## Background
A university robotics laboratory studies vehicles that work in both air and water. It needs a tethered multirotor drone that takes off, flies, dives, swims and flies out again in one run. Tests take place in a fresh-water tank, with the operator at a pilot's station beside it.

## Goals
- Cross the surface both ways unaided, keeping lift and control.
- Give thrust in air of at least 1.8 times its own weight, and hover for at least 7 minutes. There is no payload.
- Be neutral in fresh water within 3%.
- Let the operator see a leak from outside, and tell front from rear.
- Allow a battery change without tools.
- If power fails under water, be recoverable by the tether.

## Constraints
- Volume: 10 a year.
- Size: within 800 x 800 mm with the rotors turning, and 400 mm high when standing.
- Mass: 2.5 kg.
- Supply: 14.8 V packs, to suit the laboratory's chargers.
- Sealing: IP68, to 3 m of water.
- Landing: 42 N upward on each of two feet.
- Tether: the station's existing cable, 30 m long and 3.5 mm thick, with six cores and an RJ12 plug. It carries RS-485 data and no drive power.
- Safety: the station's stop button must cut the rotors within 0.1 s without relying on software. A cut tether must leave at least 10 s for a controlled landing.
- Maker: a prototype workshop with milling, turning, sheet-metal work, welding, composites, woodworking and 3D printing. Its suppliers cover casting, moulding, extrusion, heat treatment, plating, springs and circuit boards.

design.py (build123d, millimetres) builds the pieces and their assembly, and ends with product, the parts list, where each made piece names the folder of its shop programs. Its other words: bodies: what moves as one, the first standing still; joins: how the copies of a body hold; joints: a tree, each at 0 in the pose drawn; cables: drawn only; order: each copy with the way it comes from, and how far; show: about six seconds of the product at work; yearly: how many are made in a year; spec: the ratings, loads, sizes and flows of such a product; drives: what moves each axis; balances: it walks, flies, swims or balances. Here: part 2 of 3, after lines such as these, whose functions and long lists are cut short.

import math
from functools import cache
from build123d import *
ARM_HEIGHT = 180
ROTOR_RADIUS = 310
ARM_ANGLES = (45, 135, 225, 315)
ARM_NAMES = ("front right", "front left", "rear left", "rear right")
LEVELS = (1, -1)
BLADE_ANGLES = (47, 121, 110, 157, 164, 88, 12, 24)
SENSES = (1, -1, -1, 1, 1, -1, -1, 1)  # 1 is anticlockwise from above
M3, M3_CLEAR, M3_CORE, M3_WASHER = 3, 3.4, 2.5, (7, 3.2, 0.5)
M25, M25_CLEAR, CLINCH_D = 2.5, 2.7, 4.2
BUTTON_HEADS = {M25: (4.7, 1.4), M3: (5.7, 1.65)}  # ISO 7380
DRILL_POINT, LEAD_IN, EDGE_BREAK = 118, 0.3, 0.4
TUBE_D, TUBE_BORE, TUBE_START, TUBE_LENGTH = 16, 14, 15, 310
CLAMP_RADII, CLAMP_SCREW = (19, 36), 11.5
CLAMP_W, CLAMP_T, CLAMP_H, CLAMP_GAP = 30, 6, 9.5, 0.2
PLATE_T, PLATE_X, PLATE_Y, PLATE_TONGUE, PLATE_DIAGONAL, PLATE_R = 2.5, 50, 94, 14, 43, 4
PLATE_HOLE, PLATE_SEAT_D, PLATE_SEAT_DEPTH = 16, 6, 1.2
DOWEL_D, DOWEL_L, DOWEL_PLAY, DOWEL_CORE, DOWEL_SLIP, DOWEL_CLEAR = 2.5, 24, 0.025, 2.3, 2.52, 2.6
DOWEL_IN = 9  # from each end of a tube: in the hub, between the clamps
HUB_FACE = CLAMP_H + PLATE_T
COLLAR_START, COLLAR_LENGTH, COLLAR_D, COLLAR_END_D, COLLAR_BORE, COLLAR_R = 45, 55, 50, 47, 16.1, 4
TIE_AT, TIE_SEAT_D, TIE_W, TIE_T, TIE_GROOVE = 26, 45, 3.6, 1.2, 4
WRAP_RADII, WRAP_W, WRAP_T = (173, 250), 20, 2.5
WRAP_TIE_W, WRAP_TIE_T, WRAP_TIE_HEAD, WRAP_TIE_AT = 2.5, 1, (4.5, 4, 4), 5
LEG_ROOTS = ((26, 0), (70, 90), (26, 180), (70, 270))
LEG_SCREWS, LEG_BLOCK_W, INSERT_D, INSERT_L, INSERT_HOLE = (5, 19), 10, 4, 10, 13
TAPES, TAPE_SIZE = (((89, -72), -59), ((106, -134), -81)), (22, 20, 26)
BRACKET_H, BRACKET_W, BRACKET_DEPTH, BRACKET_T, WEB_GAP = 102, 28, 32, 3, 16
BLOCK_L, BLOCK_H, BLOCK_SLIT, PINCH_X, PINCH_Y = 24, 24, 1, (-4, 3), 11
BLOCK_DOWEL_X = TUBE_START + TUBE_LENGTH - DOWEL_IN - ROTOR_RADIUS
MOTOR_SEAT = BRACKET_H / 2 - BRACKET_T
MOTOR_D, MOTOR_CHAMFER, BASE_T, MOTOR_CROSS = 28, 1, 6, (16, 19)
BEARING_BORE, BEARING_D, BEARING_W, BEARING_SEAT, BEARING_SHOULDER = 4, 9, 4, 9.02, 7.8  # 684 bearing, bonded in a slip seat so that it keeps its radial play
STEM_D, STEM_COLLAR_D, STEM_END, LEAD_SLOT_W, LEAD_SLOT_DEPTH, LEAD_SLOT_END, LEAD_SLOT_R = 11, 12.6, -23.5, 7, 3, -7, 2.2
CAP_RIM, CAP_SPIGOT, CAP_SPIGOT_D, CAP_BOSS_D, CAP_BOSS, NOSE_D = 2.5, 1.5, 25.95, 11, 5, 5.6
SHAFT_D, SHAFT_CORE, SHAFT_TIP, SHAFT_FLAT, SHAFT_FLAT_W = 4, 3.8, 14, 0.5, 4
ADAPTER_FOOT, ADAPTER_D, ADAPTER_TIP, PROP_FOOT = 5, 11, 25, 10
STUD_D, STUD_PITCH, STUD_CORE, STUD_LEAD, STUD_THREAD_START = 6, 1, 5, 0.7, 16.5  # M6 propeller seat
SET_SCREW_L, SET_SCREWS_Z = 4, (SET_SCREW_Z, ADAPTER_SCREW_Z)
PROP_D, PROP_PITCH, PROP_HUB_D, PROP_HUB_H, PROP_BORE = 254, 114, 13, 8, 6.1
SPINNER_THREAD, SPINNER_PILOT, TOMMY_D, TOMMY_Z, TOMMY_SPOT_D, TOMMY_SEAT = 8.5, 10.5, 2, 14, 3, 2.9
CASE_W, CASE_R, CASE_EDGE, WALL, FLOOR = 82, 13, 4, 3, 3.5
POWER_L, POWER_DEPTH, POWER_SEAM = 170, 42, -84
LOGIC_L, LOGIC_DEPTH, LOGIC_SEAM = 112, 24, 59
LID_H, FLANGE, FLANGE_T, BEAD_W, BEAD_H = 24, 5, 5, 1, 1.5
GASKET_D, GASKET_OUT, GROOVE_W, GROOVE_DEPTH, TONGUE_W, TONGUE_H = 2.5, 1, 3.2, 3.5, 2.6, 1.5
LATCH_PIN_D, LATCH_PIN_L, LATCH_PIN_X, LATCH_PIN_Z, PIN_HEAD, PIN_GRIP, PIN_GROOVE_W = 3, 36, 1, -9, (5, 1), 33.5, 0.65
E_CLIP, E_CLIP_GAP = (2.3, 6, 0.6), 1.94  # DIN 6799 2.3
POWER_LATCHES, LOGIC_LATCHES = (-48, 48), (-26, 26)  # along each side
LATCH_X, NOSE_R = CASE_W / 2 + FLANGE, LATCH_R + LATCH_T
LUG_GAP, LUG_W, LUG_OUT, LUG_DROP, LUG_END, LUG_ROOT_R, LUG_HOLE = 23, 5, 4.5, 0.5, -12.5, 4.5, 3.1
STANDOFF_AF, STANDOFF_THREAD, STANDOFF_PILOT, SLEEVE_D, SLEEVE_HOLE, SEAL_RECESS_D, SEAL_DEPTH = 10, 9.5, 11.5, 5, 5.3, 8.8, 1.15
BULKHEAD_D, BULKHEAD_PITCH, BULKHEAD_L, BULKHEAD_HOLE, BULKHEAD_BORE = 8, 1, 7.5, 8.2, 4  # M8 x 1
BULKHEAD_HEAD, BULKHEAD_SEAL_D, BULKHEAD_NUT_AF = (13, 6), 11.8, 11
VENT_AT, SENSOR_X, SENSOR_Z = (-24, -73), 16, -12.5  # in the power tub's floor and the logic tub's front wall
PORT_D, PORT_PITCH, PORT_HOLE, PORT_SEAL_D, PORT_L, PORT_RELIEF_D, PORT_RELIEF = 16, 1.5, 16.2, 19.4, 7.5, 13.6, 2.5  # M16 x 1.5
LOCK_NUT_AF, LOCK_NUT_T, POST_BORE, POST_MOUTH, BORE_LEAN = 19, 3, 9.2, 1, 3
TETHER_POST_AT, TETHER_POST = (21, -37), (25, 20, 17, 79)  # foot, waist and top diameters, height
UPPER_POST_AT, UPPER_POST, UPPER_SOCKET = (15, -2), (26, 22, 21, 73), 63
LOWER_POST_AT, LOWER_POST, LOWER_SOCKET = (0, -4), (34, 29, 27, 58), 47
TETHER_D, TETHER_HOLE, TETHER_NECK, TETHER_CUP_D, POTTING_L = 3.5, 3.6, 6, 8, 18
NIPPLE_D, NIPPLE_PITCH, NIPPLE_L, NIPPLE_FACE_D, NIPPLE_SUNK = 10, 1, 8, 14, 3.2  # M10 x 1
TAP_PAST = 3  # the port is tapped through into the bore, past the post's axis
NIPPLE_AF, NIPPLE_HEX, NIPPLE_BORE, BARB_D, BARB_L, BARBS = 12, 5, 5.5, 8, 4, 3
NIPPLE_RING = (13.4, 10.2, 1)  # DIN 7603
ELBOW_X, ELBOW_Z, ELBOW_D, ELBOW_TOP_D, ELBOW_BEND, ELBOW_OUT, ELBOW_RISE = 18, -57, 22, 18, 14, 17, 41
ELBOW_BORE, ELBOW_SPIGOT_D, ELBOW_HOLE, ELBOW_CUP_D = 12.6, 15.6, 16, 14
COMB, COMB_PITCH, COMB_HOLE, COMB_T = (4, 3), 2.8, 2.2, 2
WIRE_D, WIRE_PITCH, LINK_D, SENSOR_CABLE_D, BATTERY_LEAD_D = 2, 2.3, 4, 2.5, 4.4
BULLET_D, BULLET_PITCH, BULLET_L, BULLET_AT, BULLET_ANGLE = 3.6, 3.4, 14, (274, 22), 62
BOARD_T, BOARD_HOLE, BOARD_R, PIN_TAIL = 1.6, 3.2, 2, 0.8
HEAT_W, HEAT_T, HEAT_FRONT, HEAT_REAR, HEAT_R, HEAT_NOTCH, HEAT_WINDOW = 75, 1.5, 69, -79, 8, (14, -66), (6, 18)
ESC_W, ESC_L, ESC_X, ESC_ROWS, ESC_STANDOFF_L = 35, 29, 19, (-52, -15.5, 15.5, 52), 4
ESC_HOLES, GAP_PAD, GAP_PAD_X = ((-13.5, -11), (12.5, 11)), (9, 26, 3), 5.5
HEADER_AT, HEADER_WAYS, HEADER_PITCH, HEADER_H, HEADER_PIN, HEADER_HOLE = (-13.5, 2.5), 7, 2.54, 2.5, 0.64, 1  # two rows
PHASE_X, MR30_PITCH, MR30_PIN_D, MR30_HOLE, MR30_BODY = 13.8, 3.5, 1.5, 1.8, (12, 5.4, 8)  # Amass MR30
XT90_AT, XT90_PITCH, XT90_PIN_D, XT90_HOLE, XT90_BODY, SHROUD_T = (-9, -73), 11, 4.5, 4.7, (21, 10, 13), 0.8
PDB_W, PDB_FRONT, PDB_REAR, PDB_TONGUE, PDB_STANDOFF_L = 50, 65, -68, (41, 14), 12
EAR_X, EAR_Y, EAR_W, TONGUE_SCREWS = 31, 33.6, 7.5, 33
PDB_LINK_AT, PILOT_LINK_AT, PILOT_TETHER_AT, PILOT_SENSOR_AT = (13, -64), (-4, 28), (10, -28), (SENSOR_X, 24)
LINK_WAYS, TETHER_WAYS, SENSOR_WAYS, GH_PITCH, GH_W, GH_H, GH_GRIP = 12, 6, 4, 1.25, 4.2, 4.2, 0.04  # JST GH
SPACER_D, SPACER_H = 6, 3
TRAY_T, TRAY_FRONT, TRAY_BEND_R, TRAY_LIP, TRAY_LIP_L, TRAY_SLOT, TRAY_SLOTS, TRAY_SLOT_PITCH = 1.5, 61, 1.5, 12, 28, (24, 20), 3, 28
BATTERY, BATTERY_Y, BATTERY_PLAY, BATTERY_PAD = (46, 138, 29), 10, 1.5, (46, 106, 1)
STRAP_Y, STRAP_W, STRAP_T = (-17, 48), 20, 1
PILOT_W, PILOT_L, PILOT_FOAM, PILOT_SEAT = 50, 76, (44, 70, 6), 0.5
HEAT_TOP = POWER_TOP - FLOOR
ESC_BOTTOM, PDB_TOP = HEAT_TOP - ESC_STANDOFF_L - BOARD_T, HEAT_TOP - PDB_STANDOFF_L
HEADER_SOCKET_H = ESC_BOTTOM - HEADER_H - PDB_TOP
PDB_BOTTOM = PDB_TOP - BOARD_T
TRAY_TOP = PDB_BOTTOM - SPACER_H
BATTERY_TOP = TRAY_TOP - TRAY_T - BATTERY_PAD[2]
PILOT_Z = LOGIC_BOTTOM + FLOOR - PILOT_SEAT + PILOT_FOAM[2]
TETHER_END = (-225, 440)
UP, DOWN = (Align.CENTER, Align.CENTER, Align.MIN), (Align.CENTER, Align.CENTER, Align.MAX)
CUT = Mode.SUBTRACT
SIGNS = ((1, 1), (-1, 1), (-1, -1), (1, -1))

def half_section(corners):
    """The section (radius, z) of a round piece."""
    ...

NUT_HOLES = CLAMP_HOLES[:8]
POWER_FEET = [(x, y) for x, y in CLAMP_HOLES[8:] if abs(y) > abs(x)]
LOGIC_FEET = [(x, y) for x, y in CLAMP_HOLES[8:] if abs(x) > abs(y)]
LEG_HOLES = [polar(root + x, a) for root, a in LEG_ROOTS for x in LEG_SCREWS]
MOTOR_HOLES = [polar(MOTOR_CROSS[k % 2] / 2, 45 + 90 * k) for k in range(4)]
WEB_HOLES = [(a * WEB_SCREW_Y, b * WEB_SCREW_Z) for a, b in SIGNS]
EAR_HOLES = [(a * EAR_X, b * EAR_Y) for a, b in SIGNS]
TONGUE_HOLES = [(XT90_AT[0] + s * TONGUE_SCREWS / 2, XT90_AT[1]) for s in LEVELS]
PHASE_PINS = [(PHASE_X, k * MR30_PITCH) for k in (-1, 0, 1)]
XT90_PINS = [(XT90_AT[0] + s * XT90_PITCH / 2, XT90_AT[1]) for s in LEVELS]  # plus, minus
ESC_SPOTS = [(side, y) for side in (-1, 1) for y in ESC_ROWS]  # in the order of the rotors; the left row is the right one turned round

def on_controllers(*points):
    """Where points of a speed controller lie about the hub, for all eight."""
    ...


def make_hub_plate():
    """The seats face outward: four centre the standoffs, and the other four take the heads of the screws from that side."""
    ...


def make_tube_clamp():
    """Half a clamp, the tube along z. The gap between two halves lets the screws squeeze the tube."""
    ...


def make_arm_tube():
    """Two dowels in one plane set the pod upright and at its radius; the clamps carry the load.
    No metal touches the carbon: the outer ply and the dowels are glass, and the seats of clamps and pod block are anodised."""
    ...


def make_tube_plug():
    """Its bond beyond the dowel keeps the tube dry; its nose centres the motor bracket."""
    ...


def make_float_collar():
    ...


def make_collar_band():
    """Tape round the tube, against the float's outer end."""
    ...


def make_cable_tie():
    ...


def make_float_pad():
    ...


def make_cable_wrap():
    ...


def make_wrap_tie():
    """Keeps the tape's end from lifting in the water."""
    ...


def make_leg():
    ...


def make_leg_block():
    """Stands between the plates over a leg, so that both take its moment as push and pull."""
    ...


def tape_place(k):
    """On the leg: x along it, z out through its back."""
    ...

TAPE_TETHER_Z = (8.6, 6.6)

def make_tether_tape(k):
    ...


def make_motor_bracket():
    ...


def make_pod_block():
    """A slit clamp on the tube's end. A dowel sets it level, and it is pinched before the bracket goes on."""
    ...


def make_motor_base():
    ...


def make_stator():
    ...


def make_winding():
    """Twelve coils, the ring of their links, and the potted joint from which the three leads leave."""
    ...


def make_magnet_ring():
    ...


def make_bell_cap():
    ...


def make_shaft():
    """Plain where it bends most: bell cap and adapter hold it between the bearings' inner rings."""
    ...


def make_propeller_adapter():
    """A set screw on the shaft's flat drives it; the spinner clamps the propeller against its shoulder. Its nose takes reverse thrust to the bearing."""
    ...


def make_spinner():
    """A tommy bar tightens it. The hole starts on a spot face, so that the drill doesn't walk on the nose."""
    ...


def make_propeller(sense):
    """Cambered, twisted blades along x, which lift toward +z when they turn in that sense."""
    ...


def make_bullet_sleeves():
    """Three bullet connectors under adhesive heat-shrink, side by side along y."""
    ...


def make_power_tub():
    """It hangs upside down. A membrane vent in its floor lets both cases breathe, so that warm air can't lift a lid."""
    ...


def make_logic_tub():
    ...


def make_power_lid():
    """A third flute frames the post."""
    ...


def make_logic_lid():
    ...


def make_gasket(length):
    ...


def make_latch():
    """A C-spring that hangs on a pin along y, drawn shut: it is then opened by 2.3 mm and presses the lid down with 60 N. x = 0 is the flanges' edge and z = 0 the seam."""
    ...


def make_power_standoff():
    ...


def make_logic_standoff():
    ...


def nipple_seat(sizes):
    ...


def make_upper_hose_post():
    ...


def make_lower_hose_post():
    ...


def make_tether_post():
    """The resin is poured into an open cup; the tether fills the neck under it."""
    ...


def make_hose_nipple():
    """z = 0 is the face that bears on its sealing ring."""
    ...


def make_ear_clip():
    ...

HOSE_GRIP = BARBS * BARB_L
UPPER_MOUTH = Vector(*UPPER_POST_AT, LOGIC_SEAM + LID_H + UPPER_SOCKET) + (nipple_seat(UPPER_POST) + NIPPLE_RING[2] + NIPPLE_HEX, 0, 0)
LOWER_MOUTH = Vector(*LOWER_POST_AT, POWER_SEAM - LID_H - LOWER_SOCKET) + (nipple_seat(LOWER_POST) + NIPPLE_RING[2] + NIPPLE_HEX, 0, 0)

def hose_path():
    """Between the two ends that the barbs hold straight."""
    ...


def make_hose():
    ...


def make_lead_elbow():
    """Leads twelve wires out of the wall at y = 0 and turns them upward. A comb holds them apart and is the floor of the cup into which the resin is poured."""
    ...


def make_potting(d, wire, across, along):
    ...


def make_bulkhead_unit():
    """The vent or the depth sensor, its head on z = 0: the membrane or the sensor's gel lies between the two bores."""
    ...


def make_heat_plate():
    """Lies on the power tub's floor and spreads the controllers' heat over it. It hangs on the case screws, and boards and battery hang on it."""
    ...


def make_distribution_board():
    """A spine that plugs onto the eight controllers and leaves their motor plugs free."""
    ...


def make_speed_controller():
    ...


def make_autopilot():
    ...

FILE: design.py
def make_pin_header():
    """Hangs under z = 0."""
    with BuildPart() as header:
        Box(2 * HEADER_PITCH, HEADER_WAYS * HEADER_PITCH, HEADER_H, align=DOWN)
        with Locations((0, 0, BOARD_T + PIN_TAIL)), GridLocations(HEADER_PITCH, HEADER_PITCH, 2, HEADER_WAYS):
            Box(HEADER_PIN, HEADER_PIN, BOARD_T + HEADER_H + HEADER_SOCKET_H, align=DOWN)
    return header.part


def make_header_socket():
    with BuildPart() as socket:
        Box(2 * HEADER_PITCH, HEADER_WAYS * HEADER_PITCH, HEADER_SOCKET_H, align=UP)
        with GridLocations(HEADER_PITCH, HEADER_PITCH, 2, HEADER_WAYS):
            Box(HEADER_PIN, HEADER_PIN, BOARD_T + PIN_TAIL, align=DOWN)
            with Locations((0, 0, PIN_TAIL / 2)):
                Box(HEADER_PIN, HEADER_PIN, HEADER_SOCKET_H, align=UP, mode=CUT)
    return socket.part


def make_pad(width, length, thickness, corner):
    with BuildPart() as pad:
        with BuildSketch():
            RectangleRounded(width, length, corner)
        extrude(amount=thickness)
    return pad.part


def make_gap_pad():
    return make_pad(*GAP_PAD, 2)


def make_battery_pad():
    return make_pad(*BATTERY_PAD, 2)


def make_autopilot_foam():
    return make_pad(*PILOT_FOAM, 5)


def make_battery_tray():
    """Its top is z = 0; two lips hang down beside the battery."""
    half, rear = BATTERY[0] / 2 + BATTERY_PLAY, -EAR_Y - EAR_W / 2
    with BuildPart() as tray:
        with BuildSketch(Plane.XZ.offset(-BATTERY_Y)) as section:
            Rectangle(2 * (half + TRAY_T), TRAY_LIP, align=(Align.CENTER, Align.MAX))
            fillet(section.vertices().group_by(Axis.Y)[-1], TRAY_BEND_R + TRAY_T)
            with BuildSketch(mode=CUT) as hollow:
                with Locations((0, -TRAY_T)):
                    Rectangle(2 * half, TRAY_LIP, align=(Align.CENTER, Align.MAX))
                fillet(hollow.vertices().group_by(Axis.Y)[-1], TRAY_BEND_R)
        extrude(amount=TRAY_LIP_L / 2, both=True)
        with BuildSketch():
            with GridLocations(0, 2 * EAR_Y, 1, 2):
                SlotOverall(2 * EAR_X + EAR_W, EAR_W)
            with Locations((0, (TRAY_FRONT + rear) / 2)):
                RectangleRounded(2 * (half - TRAY_BEND_R - TRAY_T), TRAY_FRONT - rear, BOARD_R)
            with Locations((0, BATTERY_Y)):
                Rectangle(2 * (half - TRAY_BEND_R), TRAY_LIP_L)
        extrude(amount=-TRAY_T)
        with BuildSketch(), Locations((0, BATTERY_Y)), GridLocations(0, TRAY_SLOT_PITCH, 1, TRAY_SLOTS):
            RectangleRounded(*TRAY_SLOT, 5)
        extrude(amount=-TRAY_T, mode=CUT)
        with Locations(*EAR_HOLES):
            Hole(M3_CLEAR / 2)
    return tray.part


def make_battery():
    with BuildPart() as battery:
        Box(*BATTERY, align=DOWN)
        fillet(battery.edges().filter_by(Axis.Y), 3)
    return battery.part


def make_battery_strap():
    half, bottom = BATTERY[0] / 2, BATTERY_TOP - BATTERY[2] - TRAY_TOP
    with BuildPart() as strap:
        with BuildSketch(Plane.XZ), Locations((0, bottom / 2)):
            RectangleRounded(2 * (half + STRAP_T), 2 * STRAP_T - bottom, 2.5 + STRAP_T)
            RectangleRounded(2 * half, -bottom, 2.5, mode=CUT)
        extrude(amount=STRAP_W / 2, both=True)
    return strap.part


def keyed_outline(body, out):
    """An XT90 or MR30 housing: two cut corners key it, on the XT90 at its negative pole."""
    with BuildSketch(mode=Mode.PRIVATE) as outline:
        Rectangle(body[0] + 2 * out, body[1] + 2 * out)
        chamfer(outline.vertices().group_by(Axis.X)[0], 0.3 * body[1] + 0.6 * out)
    return outline.sketch


def make_keyed_socket(body, ways, pitch, pin_d):
    with BuildPart() as socket:
        extrude(keyed_outline(body, 0), -body[2])
        extrude(keyed_outline(body, -SHROUD_T).moved(Pos(0, 0, -3)), -body[2], mode=CUT)
        with Locations((0, 0, BOARD_T + PIN_TAIL)), GridLocations(pitch, 0, ways, 1):
            Cylinder(pin_d / 2, body[2], align=DOWN)
    return socket.part


def make_keyed_plug(body, ways, pitch, pin_d):
    with BuildPart() as plug:
        extrude(keyed_outline(body, 0), -body[2])
        extrude(keyed_outline(body, -SHROUD_T), body[2] - 3)
        with GridLocations(pitch, 0, ways, 1):
            Cylinder(pin_d / 2, body[2], align=UP, mode=CUT)
    return plug.part


def make_signal_socket(ways):
    with BuildPart() as socket:
        Box((ways + 2.6) * GH_PITCH, GH_W, GH_H, align=UP)
        with Locations((0, 0, 1)):
            Box((ways + 1) * GH_PITCH, GH_W - 1.2, GH_H, align=UP, mode=CUT)
    return socket.part


def make_signal_plug(ways):
    with BuildPart() as plug:
        with Locations((0, 0, 1)):
            Box((ways + 1) * GH_PITCH, GH_W - 1.2 + GH_GRIP, GH_H, align=UP)
        with Locations((0, 0, GH_H)):
            Box((ways + 1) * GH_PITCH, GH_W, 2, align=UP)
    return plug.part


def make_tether_plug():
    """RJ12 plug, its cable coming in along +x."""
    with BuildPart() as plug:
        Box(13, 9.6, 6.6, align=(Align.MIN, Align.CENTER, Align.MIN))
        with BuildSketch(Plane.XZ):
            Polygon((13, 6.6), (13, 7.4), (2, 9.6), (2, 8.8), (11, 6.6), align=None)
        extrude(amount=1.6, both=True)
    return plug.part


# Standard parts

def make_button_screw(length, d=M3):
    (head_d, head_h), r, tip = BUTTON_HEADS[d], d / 2, d / 2 - 0.35
    with BuildPart() as screw:
        with BuildSketch(Plane.XZ):
            with BuildLine():
                Polyline((tip, head_h), (0, head_h), (0, -length), (tip, -length), (r, 0.35 - length), (r, 0), (head_d / 2, 0), (head_d / 2, 0.25))
                RadiusArc((head_d / 2, 0.25), (tip, head_h), -d)
            make_face()
        revolve(axis=Axis.Z)
        with BuildSketch(Plane.XY.offset(0.6)):
            RegularPolygon(r - 0.5, 6, major_radius=False)
        extrude(amount=2, mode=CUT)
    return screw.part


def make_cap_screw(length):
    with BuildPart() as screw:
        revolve(half_section([(0, -length), (1.15, -length), (M3 / 2, 0.35 - length), (M3 / 2, 0), (2.75, 0), (2.75, 2.7), (2.5, 3), (0, 3)]), Axis.Z)
        with BuildSketch(Plane.XY.offset(1.35)):
            RegularPolygon(1.25, 6, major_radius=False)
        extrude(amount=2, mode=CUT)
    return screw.part


def make_set_screw():
    with BuildPart() as screw:
        Cylinder(M3 / 2, SET_SCREW_L, align=DOWN)
        chamfer(screw.edges().sort_by(Axis.Z)[0], 0.35)
        with BuildSketch():
            RegularPolygon(0.75, 6, major_radius=False)
        extrude(amount=-1.2, mode=CUT)
    return screw.part


def make_nut(af, thickness, thread, collar=0):
    with BuildPart() as nut:
        with BuildSketch():
            RegularPolygon(af / 2, 6, major_radius=False)
        extrude(amount=thickness)
        Cylinder(af / 2 - 0.15, thickness + collar, align=UP)
        Hole(thread / 2)
    return nut.part


def make_sleeve(d, bore, length, align=UP):
    with BuildPart() as sleeve:
        Cylinder(d / 2, length, align=align)
        Hole(bore / 2)
    return sleeve.part


def make_bearing_outer():
    """The outer ring with its shields."""
    with BuildPart() as ring:
        Cylinder(BEARING_D / 2, BEARING_W, align=UP)
        with Locations((0, 0, 0), (0, 0, BEARING_W)):
            Cylinder(BEARING_SHOULDER / 2, 0.6, mode=CUT)
        Hole(2.9)
    return ring.part


def make_dowel():
    with BuildPart() as dowel:
        Cylinder((DOWEL_D - DOWEL_PLAY) / 2, DOWEL_L, align=UP)
        chamfer(dowel.edges().filter_by(GeomType.CIRCLE), DOWEL_D / 10)
    return dowel.part


def make_o_ring(bore, cord):
    with BuildPart() as ring:
        Torus((bore + cord) / 2, cord / 2)
    return ring.part


def make_latch_pin():
    """A clevis pin; z = 0 is under its head. It lies loose in the lugs, so that the polycarbonate bears no hoop stress."""
    with BuildPart() as pin:
        Cylinder(LATCH_PIN_D / 2, LATCH_PIN_L, align=DOWN)
        chamfer(pin.edges().sort_by(Axis.Z)[0], LEAD_IN)
        Cylinder(PIN_HEAD[0] / 2, PIN_HEAD[1], align=UP)
        with BuildSketch(Plane.XY.offset(-PIN_GRIP)):
            Circle(LATCH_PIN_D)
            Circle(E_CLIP[0] / 2, mode=CUT)
        extrude(amount=-PIN_GROOVE_W, mode=CUT)
    return pin.part


def make_e_clip():
    """Open toward -x."""
    groove, outside, thickness = E_CLIP
    with BuildPart() as clip:
        with BuildSketch():
            Circle(outside / 2)
            Circle(groove / 2, mode=CUT)
            Rectangle(outside, E_CLIP_GAP, align=(Align.MAX, Align.CENTER), mode=CUT)
        extrude(amount=thickness)
    return clip.part


# Places

HUB = Pos(0, 0, ARM_HEIGHT)
FLIP, ALONG_X = Rot(180, 0, 0), Rot(0, 90, 0)
ARMS = [HUB * Rot(0, 0, a) for a in ARM_ANGLES]
LEAD_SIDES = (1, -1, 1, -1)  # the side of each arm on which its wires lie
PODS = [arm * Pos(ROTOR_RADIUS, 0, 0) for arm in ARMS]
MOTORS = [pod * Pos(0, 0, level * MOTOR_SEAT) * Rot(90 - 90 * level, 0, 0) for pod in PODS for level in LEVELS]
PROPS = [Pos((motor * Pos(0, 0, PROP_FOOT + PROP_HUB_H / 2)).position) * Rot(0, 0, a) for motor, a in zip(MOTORS, BLADE_ANGLES)]
GREEN = (0, 2)
BLACK = [[k for k in range(8) if k not in GREEN and SENSES[k] == sense] for sense in LEVELS]
LEGS = [HUB * Rot(0, 0, a) * Pos(root, 0, -HUB_FACE) for root, a in LEG_ROOTS]
WRAPS = [arm * Pos(r, 0, 0) * Rot(90 - 90 * side, 0, 0) * ALONG_X for arm, side in zip(ARMS, LEAD_SIDES) for r in WRAP_RADII]
BULLETS = [arm * Pos(BULLET_AT[0], 0, level * BULLET_AT[1]) * Rot(0, 90 - level * BULLET_ANGLE, 0) * Pos(0, side * 5, 0) for arm, side in zip(ARMS, LEAD_SIDES) for level in LEVELS]
POWER, LOGIC = HUB * Pos(0, 0, POWER_SEAM) * Rot(0, 180, 0), HUB * Pos(0, 0, LOGIC_SEAM)
LATCHES = [case * Pos(0, y, 0) * Rot(0, 0, a) * Pos(LATCH_X, 0, 0) for case, row in ((POWER, POWER_LATCHES), (LOGIC, LOGIC_LATCHES)) for y in row for a in (0, 180)]
LATCH_CASES = ["Power"] * 2 * len(POWER_LATCHES) + ["Logic"] * 2 * len(LOGIC_LATCHES)
LATCH_PINS = [Location(Plane((latch * Pos(LATCH_PIN_X, 0, LATCH_PIN_Z)).position, x_dir=(latch.position.X, 0, 0), z_dir=(0, latch.position.Y, 0))) * Pos(0, 0, LUG_GAP / 2 + LUG_W)
              for latch in LATCHES]  # pushed in from the nearer end
DOWELS = [arm * Pos(r, 0, -DOWEL_L / 2) for r in (TUBE_START + DOWEL_IN, ROTOR_RADIUS + BLOCK_DOWEL_X) for arm in ARMS]
CASE_FEET = [*[POWER * Pos(-x, y, -POWER_DEPTH) for x, y in POWER_FEET], *[LOGIC * Pos(x, y, -LOGIC_DEPTH) for x, y in LOGIC_FEET]]
POSTS = [POWER * Pos(*LOWER_POST_AT, LID_H) * Rot(0, 0, 180), LOGIC * Pos(*UPPER_POST_AT, LID_H), LOGIC * Pos(*TETHER_POST_AT, LID_H)]
ELBOWS = [HUB * Pos(ELBOW_X, end * POWER_L / 2, ELBOW_Z) * Rot(0, 0, 90 - 90 * end) for end in LEVELS]
NIPPLES = [HUB * Pos(mouth) * ALONG_X * Pos(0, 0, -NIPPLE_HEX) for mouth in (LOWER_MOUTH, UPPER_MOUTH)]
BULKHEADS = [POWER * Pos(*VENT_AT, -POWER_DEPTH) * FLIP, LOGIC * Pos(SENSOR_X, LOGIC_L / 2, SENSOR_Z) * Rot(-90, 0, 0)]  # vent, depth sensor
ESCS = [HUB * Rot(0, 0, 90 - 90 * side) * Pos(ESC_X, y, ESC_BOTTOM) for side, y in ESC_SPOTS]
PHASE_SOCKETS = [esc * Pos(PHASE_X, 0, 0) * Rot(0, 0, 90) for esc in ESCS]
XT90, MR30 = (XT90_BODY, 2, XT90_PITCH, XT90_PIN_D), (MR30_BODY, 3, MR30_PITCH, MR30_PIN_D)
LINK_SOCKETS = [HUB * Pos(*PDB_LINK_AT, PDB_BOTTOM) * FLIP, HUB * Pos(*PILOT_LINK_AT, PILOT_Z + BOARD_T)]
TETHER_SOCKET, SENSOR_SOCKET = (HUB * Pos(*at, PILOT_Z + BOARD_T) for at in (PILOT_TETHER_AT, PILOT_SENSOR_AT))
TETHER_PLUG = Pos(*TETHER_END, 0) * Rot(0, 0, 115)

if __name__ == "__main__":
    plate, clamp, tube, plug, collar, tie = make_hub_plate(), make_tube_clamp(), make_arm_tube(), make_tube_plug(), make_float_collar(), make_cable_tie()
    band, wrap, wrap_tie, leg, leg_block = make_collar_band(), make_cable_wrap(), make_wrap_tie(), make_leg(), make_leg_block()
    bracket, block, bullets = make_motor_bracket(), make_pod_block(), make_bullet_sleeves()
    base, stator, winding, magnets, cap, shaft = make_motor_base(), make_stator(), make_winding(), make_magnet_ring(), make_bell_cap(), make_shaft()
    adapter, spinner, prop_ccw, prop_cw = make_propeller_adapter(), make_spinner(), make_propeller(1), make_propeller(-1)
    outer_ring, inner_ring, set_screw, dowel = make_bearing_outer(), make_sleeve(NOSE_D, BEARING_BORE, BEARING_W), make_set_screw(), make_dowel()
    button_5, button_8, button_12 = make_button_screw(5, M25), make_button_screw(8), make_button_screw(12)
    cap_20, cap_30, cap_35, washer = make_cap_screw(20), make_cap_screw(30), make_cap_screw(35), make_sleeve(*M3_WASHER)
    nut, lock_nut, insert = make_nut(5.5, 2.4, M3, 1.6), make_nut(LOCK_NUT_AF, LOCK_NUT_T, PORT_D), make_sleeve(INSERT_D, M3, INSERT_L, DOWN)
    power_standoff, logic_standoff, screw_seal, port_seal = make_power_standoff(), make_logic_standoff(), make_o_ring(SLEEVE_D, 1.5), make_o_ring(PORT_D, 1.5)
    latch, latch_pin, e_clip, elbow, potting = make_latch(), make_latch_pin(), make_e_clip(), make_lead_elbow(), make_potting(ELBOW_CUP_D, WIRE_D, *COMB)
    nipple, nipple_ring, ear_clip = make_hose_nipple(), make_sleeve(*NIPPLE_RING, DOWN), make_ear_clip()
    bulkhead_seal, bulkhead_nut = make_o_ring(BULKHEAD_D, 1.5), make_nut(BULKHEAD_NUT_AF, LOCK_NUT_T, BULKHEAD_D)
    esc, header, header_socket, gap_pad = make_speed_controller(), make_pin_header(), make_header_socket(), make_gap_pad()
    esc_standoff, pdb_standoff, spacer = make_sleeve(CLINCH_D, M25, ESC_STANDOFF_L), make_sleeve(CLINCH_D, M3, PDB_STANDOFF_L), make_sleeve(SPACER_D, BOARD_HOLE, SPACER_H)
    phase_socket, phase_plug, strap = make_keyed_socket(*MR30), make_keyed_plug(*MR30), make_battery_strap()
    link_socket, link_plug = make_signal_socket(LINK_WAYS), make_signal_plug(LINK_WAYS)
    assembly = Compound(children=[
        *[HUB * Rot(turn, 0, 0) * Pos(0, 0, CLAMP_H) * plate for turn in (180, 0)],  # Hub plate
        *[arm * Pos(r, 0, 0) * Rot(90 * level, 0, 0) * ALONG_X * clamp for level in (-1, 1) for arm in ARMS for r in CLAMP_RADII],  # Tube clamp

        *[HUB * Pos(x, y, HUB_FACE) * cap_30 for x, y in NUT_HOLES],  # Hub screw
        *[HUB * Pos(x, y, HUB_FACE - PLATE_SEAT_DEPTH) * cap_30 for x, y in POWER_FEET],  # Hub screw
        *[HUB * Pos(x, y, PLATE_SEAT_DEPTH - HUB_FACE) * FLIP * cap_30 for x, y in LOGIC_FEET],  # Hub screw
        *[HUB * Pos(x, y, -HUB_FACE) * FLIP * nut for x, y in NUT_HOLES],  # Hub nut
        *[place * leg for place in LEGS],  # Leg
        *[HUB * Pos(x, y, -HUB_FACE) * insert for x, y in LEG_HOLES],  # Leg insert
        *[place * Pos(0, 0, PLATE_T) * leg_block for place in LEGS],  # Leg block
        *[HUB * Pos(x, y, HUB_FACE) * cap_35 for x, y in LEG_HOLES],  # Leg screw
        *[arm * Pos(TUBE_START, 0, 0) * ALONG_X * tube for arm in ARMS],  # Arm tube
        *[arm * Pos(TUBE_START + end * TUBE_LENGTH, 0, 0) * Rot(0, 180 * end - 90, 0) * plug for arm in ARMS for end in (0, 1)],  # Tube plug
        *[place * dowel for place in DOWELS],  # Dowel
        *[arm * Pos(COLLAR_START, 0, 0) * ALONG_X * collar for arm in ARMS],  # Float collar
        *[arm * Pos(COLLAR_START + TIE_AT, 0, 0) * ALONG_X * tie for arm in ARMS],  # Cable tie
        *[arm * Pos(COLLAR_START + COLLAR_LENGTH, 0, 0) * ALONG_X * band for arm in ARMS],  # Collar band
        *[place * wrap for place in WRAPS[:4]],  # Red wrap
        *[place * wrap for place in WRAPS[4:]],  # Black wrap
        *[place * Pos(0, 0, WRAP_TIE_AT) * wrap_tie for place in WRAPS],  # Wrap tie
        *[pod * block for pod in PODS],  # Pod block
        *[pod * Pos(x, PINCH_Y, BLOCK_H / 2) * cap_20 for pod in PODS for x in PINCH_X],  # Pinch screw
        *[pod * bracket for pod in PODS],  # Motor bracket
        *[pod * Pos(WEB_GAP + BRACKET_T, y, z) * ALONG_X * button_8 for pod in PODS for y, z in WEB_HOLES],  # Bracket screw
        *[motor * base for motor in MOTORS],  # Motor base
        *[motor * Pos(x, y, BRACKET_T) * button_8 for motor in MOTORS for x, y in MOTOR_HOLES],  # Motor screw
        *[motor * stator for motor in MOTORS],  # Stator
        *[motor * winding for motor in MOTORS],  # Winding
        *[motor * Pos(0, 0, z) * outer_ring for motor in MOTORS for z in (-BEARING_W, STEM_END)],  # Bearing outer ring
        *[motor * Pos(0, 0, z) * inner_ring for motor in MOTORS for z in (-BEARING_W, STEM_END)],  # Bearing inner ring
        *[motor * magnets for motor in MOTORS],  # Magnet ring
        *[motor * cap for motor in MOTORS],  # Bell cap
        *[motor * shaft for motor in MOTORS],  # Shaft
        *[motor * Pos(SHAFT_D / 2 - SHAFT_FLAT + SET_SCREW_L, 0, z) * ALONG_X * set_screw for z in SET_SCREWS_Z for motor in MOTORS],  # Set screw
        *[motor * adapter for motor in MOTORS],  # Propeller adapter
        *[motor * Pos(0, 0, PROP_FOOT + PROP_HUB_H) * spinner for motor in MOTORS],  # Spinner
        *[PROPS[k] * prop_ccw for k in BLACK[0]],  # Black propeller CCW
        *[PROPS[k] * prop_cw for k in BLACK[1]],  # Black propeller CW
        PROPS[GREEN[0]] * prop_ccw,  # Green propeller CCW-1
        PROPS[GREEN[1]] * prop_cw,  # Green propeller CW-1
        *[place * bullets for place in BULLETS],  # Bullet connectors
        *[HUB * Pos(x, y, -HUB_FACE) * FLIP * power_standoff for x, y in POWER_FEET],  # Power standoff
        *[HUB * Pos(x, y, HUB_FACE) * logic_standoff for x, y in LOGIC_FEET],  # Logic standoff
        *[foot * Pos(0, 0, SEAL_DEPTH / 2) * screw_seal for foot in CASE_FEET],  # Screw seal
        *[foot * Pos(0, 0, FLOOR + HEAT_T) * button_8 for foot in CASE_FEET[:4]],  # Case screw
        *[foot * Pos(0, 0, FLOOR + M3_WASHER[2]) * button_8 for foot in CASE_FEET[4:]],  # Case screw
        *[foot * Pos(0, 0, FLOOR) * washer for foot in CASE_FEET[4:]],  # Case washer
        HUB * Pos(0, 0, HUB_FACE) * make_float_pad(),  # Float pad-1
        POWER * make_power_tub(),  # Power tub-1
        POWER * make_power_lid(),  # Power lid-1
        POWER * Pos(0, 0, -(GROOVE_DEPTH + TONGUE_H) / 2) * make_gasket(POWER_L),  # Power gasket-1
        LOGIC * make_logic_tub(),  # Logic tub-1
        LOGIC * make_logic_lid(),  # Logic lid-1
        LOGIC * Pos(0, 0, -(GROOVE_DEPTH + TONGUE_H) / 2) * make_gasket(LOGIC_L),  # Logic gasket-1
        *[place * latch for place in LATCHES],  # Latch
        *[place * latch_pin for place in LATCH_PINS],  # Latch pin
        *[place * Pos(0, 0, -PIN_GRIP - E_CLIP[2]) * e_clip for place in LATCH_PINS],  # Pin clip
        BULKHEADS[0] * make_bulkhead_unit(),  # Vent-1
        BULKHEADS[1] * make_bulkhead_unit(),  # Depth sensor-1
        *[place * Pos(0, 0, SEAL_DEPTH / 2) * bulkhead_seal for place in BULKHEADS],  # Bulkhead seal
        *[place * Pos(0, 0, -wall) * FLIP * bulkhead_nut for place, wall in zip(BULKHEADS, (FLOOR, WALL))],  # Bulkhead nut
        POSTS[0] * make_lower_hose_post(),  # Lower hose post-1
        POSTS[1] * make_upper_hose_post(),  # Upper hose post-1
        POSTS[2] * make_tether_post(),  # Tether post-1
        *[post * Pos(0, 0, -SEAL_DEPTH / 2) * port_seal for post in POSTS],  # Post seal
        *[post * Pos(0, 0, -FLOOR) * FLIP * lock_nut for post in POSTS],  # Lock nut
        POSTS[2] * Pos(0, 0, TETHER_POST[3]) * make_potting(TETHER_CUP_D, TETHER_D, 1, 1),  # Tether potting-1
        *[place * nipple for place in NIPPLES],  # Hose nipple
        *[place * nipple_ring for place in NIPPLES],  # Nipple seal
        HUB * make_hose(),  # Hose-1
        *[place * Pos(0, 0, NIPPLE_HEX + HOSE_GRIP / 2) * Rot(0, 0, 90) * ear_clip for place in NIPPLES],  # Hose clip
        *[place * elbow for place in ELBOWS],  # Lead elbow
        *[place * Pos(0, ELBOW_OUT, ELBOW_RISE) * potting for place in ELBOWS],  # Lead potting
        LEGS[3] * make_tether_tape(0),  # Upper tether tape-1
        LEGS[3] * make_tether_tape(1),  # Lower tether tape-1
        TETHER_PLUG * make_tether_plug(),  # Tether plug-1
        HUB * Pos(0, 0, HEAT_TOP - HEAT_T) * make_heat_plate(),  # Heat plate-1
        *[HUB * Pos(x, y, HEAT_TOP) * FLIP * esc_standoff for x, y in on_controllers(*ESC_HOLES)],  # Controller standoff
        *[HUB * Pos(x, y, HEAT_TOP) * FLIP * pdb_standoff for x, y in EAR_HOLES + TONGUE_HOLES],  # Board standoff
        *[place * Pos(GAP_PAD_X, 0, BOARD_T + (ESC_STANDOFF_L - HEAT_T - GAP_PAD[2]) / 2) * gap_pad for place in ESCS],  # Gap pad
        *[place * esc for place in ESCS],  # Speed controller
        *[place * Pos(*hole) * FLIP * button_5 for place in ESCS for hole in ESC_HOLES],  # Controller screw
        *[place * Pos(*HEADER_AT) * header for place in ESCS],  # Pin header
        *[place * phase_socket for place in PHASE_SOCKETS],  # Phase socket
        *[place * Pos(0, 0, -MR30_BODY[2]) * phase_plug for place in PHASE_SOCKETS],  # Phase plug
        HUB * Pos(0, 0, PDB_BOTTOM) * make_distribution_board(),  # Distribution board-1
        *[HUB * Pos(x, y, PDB_TOP) * header_socket for x, y in on_controllers(HEADER_AT)],  # Header socket
        *[HUB * Pos(x, y, PDB_BOTTOM) * FLIP * button_8 for x, y in TONGUE_HOLES],  # Board screw
        *[HUB * Pos(x, y, TRAY_TOP) * spacer for x, y in EAR_HOLES],  # Spacer
        HUB * Pos(0, 0, TRAY_TOP) * make_battery_tray(),  # Battery tray-1
        *[HUB * Pos(x, y, TRAY_TOP - TRAY_T) * FLIP * button_12 for x, y in EAR_HOLES],  # Tray screw
        HUB * Pos(0, BATTERY_Y, BATTERY_TOP) * make_battery_pad(),  # Battery pad-1
        HUB * Pos(0, BATTERY_Y, BATTERY_TOP) * make_battery(),  # Battery-1
        *[HUB * Pos(0, y, TRAY_TOP) * strap for y in STRAP_Y],  # Battery strap
        HUB * Pos(*XT90_AT, PDB_BOTTOM) * make_keyed_socket(*XT90),  # Battery socket-1
        HUB * Pos(*XT90_AT, PDB_BOTTOM - XT90_BODY[2]) * make_keyed_plug(*XT90),  # Battery plug-1
        HUB * Pos(0, 0, PILOT_Z - PILOT_FOAM[2]) * make_autopilot_foam(),  # Autopilot foam-1
        HUB * Pos(0, 0, PILOT_Z) * make_autopilot(),  # Autopilot-1
        *[place * link_socket for place in LINK_SOCKETS],  # Link socket
        *[place * link_plug for place in LINK_SOCKETS],  # Link plug
        TETHER_SOCKET * make_signal_socket(TETHER_WAYS),  # Tether socket-1
        TETHER_SOCKET * make_signal_plug(TETHER_WAYS),  # Tether inner plug-1
        SENSOR_SOCKET * make_signal_socket(SENSOR_WAYS),  # Sensor socket-1
        SENSOR_SOCKET * make_signal_plug(SENSOR_WAYS),  # Sensor plug-1
    ])


# Cables

def stop(place, point, way):
    """A point of a cable and its direction there, given in the frame of a place."""
    return (place * Pos(*point)).position, (place * Pos(*way)).position - place.position


def cable(d, finish, *stops):
    """Stops are (point, direction), or bare points about the hub, which the cable passes smoothly."""
    stops = [s if len(s) == 2 else (Vector(s) + HUB.position, None) for s in stops]
    ways = [way or (stops[k + 1][0] - point).normalized() + (point - stops[k - 1][0]).normalized() for k, (point, way) in enumerate(stops)]
    tidy = lambda v: [round(c, 2) for c in v]
    return {"d": d, "finish": finish, "through": [["frame", tidy(point), tidy(way.normalized())] for (point, _), way in zip(stops, ways)]}


LEAD_LOOPS = (((22, 114, -5), (28, 140, -26), (46, 149, -25), (78, 128, -6)), ((7, 112, -4), (-14, 134, -22), (-30, 151, -31), (-52, 144, -19), (-80, 126, -5)),
              ((7, -110, -5), (-11, -122, -20), (-15, -140, -42), (-28, -158, -34), (-48, -155, -20), (-80, -126, -6)), ((34, -105, -4), (70, -108, -7)))
LEAD_Z = LEAD_SLOT_DEPTH / 2 - BASE_T
LANE_Z, LANE_STEP, LANE_END, BAY_Y, WIRE_BEND = -75, 3, 61, 68.7, 7  # beside the battery and across the case's ends


def phase_wire(rotor, phase):
    """From its plug along the case's wall, through an elbow, along the arm and under both wraps to the motor."""
    arm, level, rank, row = rotor // 2, LEVELS[rotor % 2], rotor % 4, (phase - 1) * COMB_PITCH
    end, side, elbow, column = SIGNS[arm][1], LEAD_SIDES[arm], ELBOWS[arm // 2], (1.5 - rank) * COMB_PITCH
    out, high = ((0, 1), (1, 1), ((level + 1) / 2, 0))[phase]
    across, high = side * (TUBE_D / 2 + WIRE_PITCH * (out + 0.5)), level * high * WIRE_PITCH
    plug, downward = stop(ESCS[rotor], (*PHASE_PINS[phase], -2 * MR30_BODY[2]), (0, 0, -1))
    gate, outward = stop(elbow, (column, -WALL, row), (0, 1, 0))
    x, y, z, top = plug.X - end * (phase - 1) * WIRE_PITCH, BAY_Y + rank * WIRE_PITCH, LANE_Z - rank * LANE_STEP, ELBOW_Z + row
    lane = [((x, along, z), (0, end, 0)) for along in (plug.Y + end * WIRE_BEND, end * LANE_END)[:1 + (rank > 0)]]
    front_bay = [((x, y, top - WIRE_BEND), (0, 0, 1)), ((x + WIRE_BEND, y, top), (1, 0, 0)), ((gate.X - WIRE_BEND, y, top), (1, 0, 0))]
    rear_bay = [(((x + gate.X) / 2, -y - 1, (z + top) / 2), (gate.X - x, 0, top - z))]
    return cable(WIRE_D, "black rubber", (plug, downward), *[stop(HUB, *s) for s in lane + (front_bay if end > 0 else rear_bay)], (gate, outward),
                 stop(elbow, (column, ELBOW_OUT - ELBOW_BEND, row), (0, 1, 0)),
                 *[stop(elbow, (column, ELBOW_OUT - row, z), (0, 0, 1)) for z in (ELBOW_BEND, ELBOW_RISE + 1)],
                 *[(x, y + end * (out - 0.5) * 3, z + 1.5 * high) for x, y, z in LEAD_LOOPS[arm]],
                 *[stop(ARMS[arm], (r, across, high), (1, 0, 0)) for r in (WRAP_RADII[0] - WRAP_W / 2 - 2, WRAP_RADII[1] + WRAP_W / 2)],
                 *[stop(BULLETS[rotor], (0, (phase - 1) * BULLET_PITCH, z), (0, 0, 1)) for z in (-BULLET_L / 2, BULLET_L / 2)],
                 stop(MOTORS[rotor], (-MOTOR_D / 2, 0.9 * level * (phase - 1) * WIRE_PITCH, LEAD_Z), (1, 0, 0)))


# Service loops, as point and direction: they let each lid be laid aside
POWER_LOOP = (((20, -65, -87), (0, 0, -1)), ((20, -52, -100), (0, 1, 0)), ((20, 44, -100), (0, 1, 0)), ((-6, 68, -100), (-1, 0, 0)), ((-30, 44, -100), (0, -1, 0)), ((-30, 12, -98), (0, -1, 0)))
LOGIC_LOOP = (((2, -6, 59), (-1, -0.4, 0)), ((-17, -14, 60), (-1, 0, 0)), ((-32, 3, 63), (0, 1, 0)), ((-18, 28, 66), (1, 0, 0)))
TETHER_LOOP = (((8, -15, 66), (0, 1, 0)), ((7, 2, 67), (0, 1, 0)), ((20, 16, 64), (1, 0, 0)), ((33, 2, 62), (0, -1, 0)), ((25, -24, 62), (-0.3, -1, 0)))


def link_cable():
    """Its crimped contacts are drawn through posts, nipples and the loose hose, and only then clicked into their housings."""
    path, bend, lift = hose_path(), 3 * LINK_D, (NIPPLE_BORE - LINK_D) / 2 - 0.1
    lower, upper = (LINK_D / 2 + 0.2 - POST_BORE / 2 - (socket + PORT_L - bend) * math.tan(math.radians(BORE_LEAN)) for socket in (LOWER_SOCKET, UPPER_SOCKET))
    in_hose = [stop(HUB, path @ (k / 14), -(path % (k / 14))) for k in range(14, -1, -1)]
    return cable(LINK_D, "grey rubber", stop(LINK_SOCKETS[0], (0, 0, GH_H + 2), (0, 0, 1)), *[stop(HUB, *s) for s in POWER_LOOP],
                 stop(POSTS[0], (1.8 - bend, 0, -PORT_L - 3.5), (1, 0, 0)), stop(POSTS[0], (1.8, 0, bend - PORT_L - 3.5), (0, 0, 1)),
                 stop(POSTS[0], (lower, 0, LOWER_SOCKET + lift - bend), (0, 0, 1)), stop(POSTS[0], (lower + bend, 0, LOWER_SOCKET + lift), (1, 0, 0)), *in_hose,
                 stop(POSTS[1], (upper + bend, 0, UPPER_SOCKET + lift), (-1, 0, 0)), stop(POSTS[1], (upper, 0, UPPER_SOCKET + lift - bend), (0, 0, -1)), stop(POSTS[1], (0, 0, -PORT_L), (0, 0, -1)),
                 *[stop(HUB, *s) for s in LOGIC_LOOP], stop(LINK_SOCKETS[1], (0, 0, GH_H + 2), (0, 0, -1)))


def sensor_cable():
    return cable(SENSOR_CABLE_D, "black rubber", stop(BULKHEADS[1], (0, 0, 0), (0, 0, -1)), stop(BULKHEADS[1], (0, 0, -BULKHEAD_L), (0, 0, -1)),
                 stop(SENSOR_SOCKET, (0, 16.5, 9), (0, 0, 1)), stop(SENSOR_SOCKET, (0, 0, 9), (0, 0, -1)), stop(SENSOR_SOCKET, (0, 0, GH_H + 2), (0, 0, -1)))


def tether():
    floor = TETHER_D / 2 + 1.3 - ARM_HEIGHT
    taped = [stop(LEGS[3] * tape_place(k), (x, 0, TAPE_TETHER_Z[k] + 1.8), (1, 0, 0)) for k in (0, 1) for x in (-TAPE_SIZE[0] / 2, TAPE_SIZE[0] / 2)]
    return cable(TETHER_D, "white plastic", stop(TETHER_SOCKET, (0, 0, GH_H + 2), (0, 0, 1)), *[stop(HUB, *s) for s in TETHER_LOOP], stop(POSTS[2], (0, 0, -PORT_L), (0, 0, 1)),
                 stop(POSTS[2], (0, 0, TETHER_POST[3]), (0, 0, 1)), stop(HUB, (13, -45, 173), (-1, -1, 0)), (3, -62, 153), (0, -92, 85), (0, -130, 6), *taped,
                 stop(HUB, (-14, -178, floor + 2), (-1, 1, -0.3)), (-26, -79, floor), (-57, 54, floor), (-108, 183, floor), stop(TETHER_PLUG, (0, 0, 3.3), (1, 0, 0)))


# Plus and minus: x where the lead leaves the pack, x of its loop's far side, y of the loop's bottom
BATTERY_LOOPS = ((-20, -33, -71), (8, 16, -79))
BATTERY_LEAD_Z, BATTERY_LOOP_Y, BATTERY_LOOP_DROP = -68, -77, 16


def battery_lead(k, finish):
    """A slack loop beside the plug and up into its solder cup, so that the plug comes off with the pack strapped in."""
    plug, pack = PDB_BOTTOM - 2 * XT90_BODY[2], BATTERY_Y - BATTERY[1] / 2
    (x, y), (start, far, bottom) = XT90_PINS[k], BATTERY_LOOPS[k]
    return cable(BATTERY_LEAD_D, finish, stop(HUB, (start, pack, BATTERY_LEAD_Z), (0, -1, 0)), stop(HUB, (far, BATTERY_LOOP_Y, plug), (0, 0, -1)),
                 stop(HUB, ((far + x) / 2, bottom, plug - BATTERY_LOOP_DROP), (x - far, y - BATTERY_LOOP_Y, 0)), stop(HUB, (x, y, plug), (0, 0, 1)))


# Order of assembly

def copies(name, first, count=1):
    return [f"{name}-{first + k + 1}" for k in range(count)]


def put(names, way, travel, place=Location()):
    return {"put": names, "from": [round(c, 4) for c in stop(place, (0, 0, 0), way)[1]], "travel": travel}


def formed(names, how):
    return {"put": names, "in_place": how}


def group(name, *steps):
    return {"group": name, "steps": list(steps)}


def bearing(k):
    return copies("Bearing outer ring", k) + copies("Bearing inner ring", k)


def propeller(k):
    hand = "CCW" if SENSES[k] > 0 else "CW"
    return [f"Green propeller {hand}-1"] if k in GREEN else copies(f"Black propeller {hand}", BLACK[SENSES[k] < 0].index(k))


TOP, BELOW, OUT, IN = (0, 0, 1), (0, 0, -1), (1, 0, 0), (-1, 0, 0)


def motor_steps(k):
    """No press force passes through balls. With the first bearing in, the stem stands on an anvil that backs both its rings, and whose bore stops the bare shaft;
    the second bearing follows under a sleeve that bears on both rings. The bell then slides on."""
    at = MOTORS[k]
    return [group(f"bell {k + 1}", {"put": copies("Bell cap", k)}, put(copies("Magnet ring", k), TOP, 25, at)),
            group(f"motor {k + 1}", {"put": copies("Motor base", k)}, put(bearing(2 * k + 1), BELOW, 8, at), put(copies("Shaft", k), TOP, 40, at), put(bearing(2 * k), TOP, 20, at),
                  put(copies("Stator", k) + copies("Winding", k), BELOW, 35, at), put([f"@bell {k + 1}"], BELOW, 35, at), put(copies("Set screw", k), OUT, 15, at))]


def arm_steps(a):
    at = ARMS[a]
    return [group(f"arm {a + 1}", {"put": copies("Arm tube", a)}, put(copies("Tube plug", 2 * a), IN, 15, at), put(copies("Tube plug", 2 * a + 1), OUT, 15, at),
                  put(copies("Float collar", a), IN, 95, at), formed(copies("Cable tie", a), "tied"), formed(copies("Collar band", a), "wound")), put([f"@arm {a + 1}"], TOP, 40)]


def pod_steps(a):
    at, rotors = ARMS[a], (2 * a, 2 * a + 1)
    mounting = [step for k in rotors for step in ({"put": [f"@motor {k + 1}"], "path": [list(stop(MOTORS[k], (0, 0, 0), way)[1]) for way in ((0, 0, -16), (-32, 0, 0))]},
                                                  put(copies("Motor screw", 4 * k, 4), TOP, 12, MOTORS[k]))]
    return [*motor_steps(rotors[0]), *motor_steps(rotors[1]), group(f"pod {a + 1}", {"put": copies("Motor bracket", a)}, *mounting),
            put(copies("Pod block", a), OUT, 32, at), put(copies("Dowel", 4 + a), TOP, 26), put(copies("Pinch screw", 2 * a, 2), TOP, 25),
            put([f"@pod {a + 1}"], OUT, 40, at), put(copies("Bracket screw", 4 * a, 4), OUT, 12, at)]


def lid_steps(lid, posts, *more):
    return group(lid.lower(), {"put": [f"{lid}-1"]}, *[step for k, post in posts for step in (
        put(copies("Post seal", k), TOP, 5, POSTS[k]), put([f"{post}-1"], TOP, 12, POSTS[k]), put(copies("Lock nut", k), BELOW, 25, POSTS[k]))], *more)


def bulkhead_steps(k, unit):
    return put(copies("Bulkhead seal", k), TOP, 5, BULKHEADS[k]), put([unit], TOP, 10, BULKHEADS[k]), put(copies("Bulkhead nut", k), BELOW, 8, BULKHEADS[k])


def controller(k):
    return group(f"controller {k + 1}", {"put": copies("Speed controller", k)}, put(copies("Pin header", k) + copies("Phase socket", k), BELOW, 5))


ORDER = [
    {"put": ["Hub plate-1"]},
    put(copies("Dowel", 0, 4), TOP, 5), put(copies("Tube clamp", 0, 8), TOP, 25), put(copies("Leg block", 0, 4), TOP, 15),
    *[step for a in range(4) for step in arm_steps(a)],
    put(copies("Tube clamp", 8, 8), TOP, 15), put(["Hub plate-2"], TOP, 20),
    put(copies("Hub screw", 0, 12), TOP, 35), put(copies("Hub screw", 12, 4), BELOW, 35), put(copies("Hub nut", 0, 8), BELOW, 10),
    *[step for k in range(4) for step in (group(f"leg {k + 1}", {"put": copies("Leg", k)}, put(copies("Leg insert", 2 * k, 2), TOP, 12)),
                                          put([f"@leg {k + 1}"], BELOW, 10), put(copies("Leg screw", 2 * k, 2), TOP, 40))],
    *[step for a in range(4) for step in pod_steps(a)],
    put(copies("Power standoff", 0, 4), BELOW, 10), put(copies("Logic standoff", 0, 4), TOP, 10), put(["Float pad-1"], TOP, 30),
    put(copies("Screw seal", 0, 4), BELOW, 5), put(copies("Screw seal", 4, 4), TOP, 5),
    # The phase wires are drawn through the combs and potted on the bench, with the cups upright
    group("power tub", {"put": ["Power tub-1"]}, put(["Lead elbow-1"], (0, 1, 0), 10), put(["Lead elbow-2"], (0, -1, 0), 10),
          formed(copies("Lead potting", 0, 2), "poured"), *bulkhead_steps(0, "Vent-1")),
    put(["@power tub"], BELOW, 140),
    *[controller(k) for k in range(8)],
    group("heat plate", {"put": ["Heat plate-1"]}, put(copies("Controller standoff", 0, 16) + copies("Board standoff", 0, 6), TOP, 14), put(copies("Gap pad", 0, 8), BELOW, 15),
          *[put([f"@controller {k + 1}"], BELOW, 15) for k in range(8)], put(copies("Controller screw", 0, 16), BELOW, 20)),
    put(["@heat plate"], BELOW, 45), put(copies("Case screw", 0, 4), BELOW, 50),
    group("logic tub", {"put": ["Logic tub-1"]}, *bulkhead_steps(1, "Depth sensor-1")),
    put(["@logic tub"], TOP, 20), put(copies("Case washer", 0, 4), TOP, 25), put(copies("Case screw", 4, 4), TOP, 35),
    group("distribution board", {"put": ["Distribution board-1"]}, put(["Battery socket-1"], BELOW, 8), put(["Link socket-1"], BELOW, 5), put(copies("Header socket", 0, 8), TOP, 8)),
    put(["@distribution board"], BELOW, 35), put(copies("Board screw", 0, 2), BELOW, 35),
    put(copies("Spacer", 0, 4), BELOW, 25), put(["Battery tray-1"], BELOW, 25), put(copies("Tray screw", 0, 4), BELOW, 35), put(copies("Phase plug", 0, 8), BELOW, 30),
    formed(copies("Bullet connectors", 0, 8), "threaded"),  # the connectors are soldered, plugged and sleeved
    formed(copies("Red wrap", 0, 4) + copies("Black wrap", 0, 4), "wound"), formed(copies("Wrap tie", 0, 8), "tied"),
    put(["Autopilot foam-1"], TOP, 25),
    group("autopilot", {"put": ["Autopilot-1"]}, put(["Link socket-2", "Tether socket-1", "Sensor socket-1"], TOP, 5)), put(["@autopilot"], TOP, 20),
    # On the bench the tether is potted, and the link cable is drawn through both lids and the loose hose before it gets its plugs
    lid_steps("Power lid", [(0, "Lower hose post")], put(["Nipple seal-1"], OUT, 5), put(["Hose nipple-1"], OUT, 10)),
    lid_steps("Logic lid", [(1, "Upper hose post"), (2, "Tether post")], put(["Nipple seal-2"], OUT, 5), put(["Hose nipple-2"], OUT, 10), formed(["Tether potting-1"], "poured")),
    put(["Link plug-1"], BELOW, 25), put(["Link plug-2", "Tether inner plug-1", "Sensor plug-1"], TOP, 20),
    put(["Battery pad-1"], BELOW, 25), put(["Battery-1"], BELOW, 25), formed(copies("Battery strap", 0, 2), "tied"), put(["Battery plug-1"], BELOW, 25),
    put(["Power gasket-1"], BELOW, 20), put(["@power lid"], BELOW, 25), put(["Logic gasket-1"], TOP, 8), put(["@logic lid"], TOP, 10),
    # Each latch is pinned while it hangs open, and then swung shut
    *[step for k, at in enumerate(LATCHES) for step in (put(copies("Latch", k), OUT, 12, at), put(copies("Latch pin", k), TOP, LATCH_PIN_L + 1, LATCH_PINS[k]),
                                                        put(copies("Pin clip", k), OUT, 8, at))],
    formed(["Hose-1"], "threaded"), formed(copies("Hose clip", 0, 2), "threaded"),  # the hose is pushed onto its barbs, and the clips slid up and pinched
    formed(["Upper tether tape-1", "Lower tether tape-1"], "wound"), put(["Tether plug-1"], TOP, 10),
    *[step for k, at in enumerate(MOTORS) for step in (put(copies("Propeller adapter", k), TOP, 16, at), put(copies("Set screw", 8 + k), OUT, 10, at),
                                                       put(propeller(k), TOP, 20, at), put(copies("Spinner", k), TOP, 12, at))],
]

ROTORS = [f"{arm} {level}" for arm in ARM_NAMES for level in ("upper", "lower")]
STAINLESS, BLACK_STAINLESS = {"material": "stainless steel 316", "finish": "stainless steel"}, {"material": "stainless steel 316", "finish": "blackened steel"}
ALUMINIUM, GREEN_PLASTIC, RED_TAPE = "aluminium 6061-T6", "#8fe016 plastic", "#5e0e1c plastic"
STATOR_KIT = "frameless brushless stator 22 x 12, 12 slots, 750 rpm/V, 14.8 V 12 A, epoxy potted"


def made(name, material, finish, **more):
    return {name: {"folder": name.lower().replace(" ", "_"), "material": material, "finish": finish, **more}}


def bought(name, kind, material, finish, grams, **more):
    return {name: {"bought": kind, "material": material, "finish": finish, "grams": grams, **more}}


def thread(male, d, pitch, start, end):
    return {"threads": [{"male": male, "d": d, "pitch": pitch, "from": [0, 0, start], "to": [0, 0, end]}]}


PORT_THREAD, BULKHEAD_THREAD = thread(True, PORT_D, PORT_PITCH, -PORT_L, -PORT_RELIEF), thread(True, BULKHEAD_D, BULKHEAD_PITCH, -BULKHEAD_L, -1)

def hose_post_threads(sizes, socket):
    seat = nipple_seat(sizes)
    return {"threads": [*PORT_THREAD["threads"], {"male": False, "d": NIPPLE_D, "pitch": NIPPLE_PITCH, "from": [seat, 0, socket], "to": [-TAP_PAST, 0, socket]}]}


def spin(upper, lower, seconds):
    """Turns of the upper and the lower rotor plane since the start."""
    return {"move": {name: 360 * sense * (upper, lower)[k % 2] for k, (name, sense) in enumerate(zip(ROTORS, SENSES))}, "seconds": seconds, "steady": True}


product = {
    "name": "Tethered air and water multirotor",
    "yearly": 10,
    "balances": True,
    "pieces": {
        **made("Hub plate", "phenolic laminate", "black plastic"),
        **made("Tube clamp", ALUMINIUM, "black anodised aluminium"),
        **made("Tube plug", "ABS", "black plastic"),
        **made("Float collar", "foam", "#9c9c9c plastic"),  # rigid closed-cell PVC foam
        **made("Float pad", "foam", "#c9cfae plastic"),  # rigid closed-cell PVC foam
        **made("Leg", "PA12", "white plastic"),
        **made("Leg block", "acetal (POM)", "black plastic"),
        **made("Pod block", ALUMINIUM, "aluminium"),
        **made("Motor bracket", ALUMINIUM, "aluminium"),
        **made("Motor base", ALUMINIUM, "aluminium"),
        **made("Bell cap", ALUMINIUM, "aluminium"),
        **made("Shaft", "stainless steel 420", "stainless steel"),
        **made("Propeller adapter", ALUMINIUM, "aluminium", **thread(True, STUD_D, STUD_PITCH, ADAPTER_TIP, STUD_THREAD_START)),
        **made("Spinner", ALUMINIUM, "aluminium", **thread(False, STUD_D, STUD_PITCH, 0, SPINNER_THREAD)),
        **made("Power standoff", ALUMINIUM, "black anodised aluminium"),
        **made("Logic standoff", ALUMINIUM, "black anodised aluminium"),
        **made("Power tub", "PC", "clear"),
        **made("Power lid", "PC", "clear"),
        **made("Logic tub", "PC", "clear"),
        **made("Logic lid", "PC", "clear"),
        **made("Latch", "stainless spring steel 301", "stainless steel", flexible=True),
        **made("Lower hose post", "ABS", "black plastic", **hose_post_threads(LOWER_POST, LOWER_SOCKET)),
        **made("Upper hose post", "ABS", "black plastic", **hose_post_threads(UPPER_POST, UPPER_SOCKET)),
        **made("Tether post", "ABS", "black plastic", **PORT_THREAD),
        **made("Lead elbow", "resin", "black plastic"),
        **made("Heat plate", "aluminium 5052-H32", "aluminium"),
        **made("Battery tray", "aluminium 5052-H32", "aluminium"),
        **made("Gap pad", "silicone", "#7f9cc0 plastic"),  # self-adhesive thermal sheet
        **made("Battery pad", "rubber EPDM", "black rubber"),
        **made("Autopilot foam", "foam", "dark grey plastic"),  # adhesive on both faces
        **made("Distribution board", "FR4", "green plastic"),
        **made("Speed controller", "FR4", "red plastic"),
        **made("Autopilot", "FR4", "blue plastic"),
        **bought("Arm tube", "carbon fibre tube 16 x 14 x 310 with an outer ply of glass, cut, cross-drilled and edge-sealed to order", "carbon fibre", "#1c1c1e plastic", 22),
        **bought("Dowel", "ground glass-fibre dowel pin 2.5 h9 x 24", "glass fibre", "#d9dcc0 plastic", 0.2),
        **bought("Stator", STATOR_KIT, "steel", "steel", 13),
        **bought("Winding", STATOR_KIT, "copper", "copper", 8),
        **bought("Magnet ring", "frameless brushless rotor 28 mm, 14 coated magnets", "steel", "black paint", 23, inside="chrome"),
        **bought("Black propeller CCW", "propeller 10 x 4.5", "PA6-GF30", "black plastic", 12),
        **bought("Black propeller CW", "propeller 10 x 4.5 R", "PA6-GF30", "black plastic", 12),
        **bought("Green propeller CCW", "propeller 10 x 4.5 green", "PA6-GF30", GREEN_PLASTIC, 12),
        **bought("Green propeller CW", "propeller 10 x 4.5 R green", "PA6-GF30", GREEN_PLASTIC, 12),
        **bought("Bullet connectors", "2 mm bullet connectors 20 A in adhesive heat-shrink, set of three", "brass", "#d8cf5a plastic", 1.5),
        **bought("Cable tie", "cable tie 3.6 x 200", "PA6", "black plastic", 1),
        **bought("Wrap tie", "cable tie 2.5 x 100", "PA6", "black plastic", 0.3),
        **bought("Black wrap", "adhesive rubber tape 20 mm, black", "rubber", "black rubber", 3),
        **bought("Collar band", "adhesive rubber tape 9 mm, black", "rubber", "black rubber", 1.3),
        **bought("Red wrap", "adhesive rubber tape 20 mm, red", "rubber", RED_TAPE, 3),
        **bought("Upper tether tape", "adhesive rubber tape 22 mm, red, 0.3 m", "rubber", RED_TAPE, 5),
        **bought("Lower tether tape", "adhesive rubber tape 22 mm, red, 0.4 m", "rubber", RED_TAPE, 6),
        **bought("Power gasket", "O-ring of solid silicone cord 2.5 mm, 30 Shore A, 487 long", "silicone", "black rubber", 2.7),
        **bought("Logic gasket", "O-ring of solid silicone cord 2.5 mm, 30 Shore A, 371 long", "silicone", "black rubber", 2),
        **bought("Latch pin", "grooved clevis pin 3 x 36 for an E-clip", "stainless steel 316", "stainless steel", 2.2),
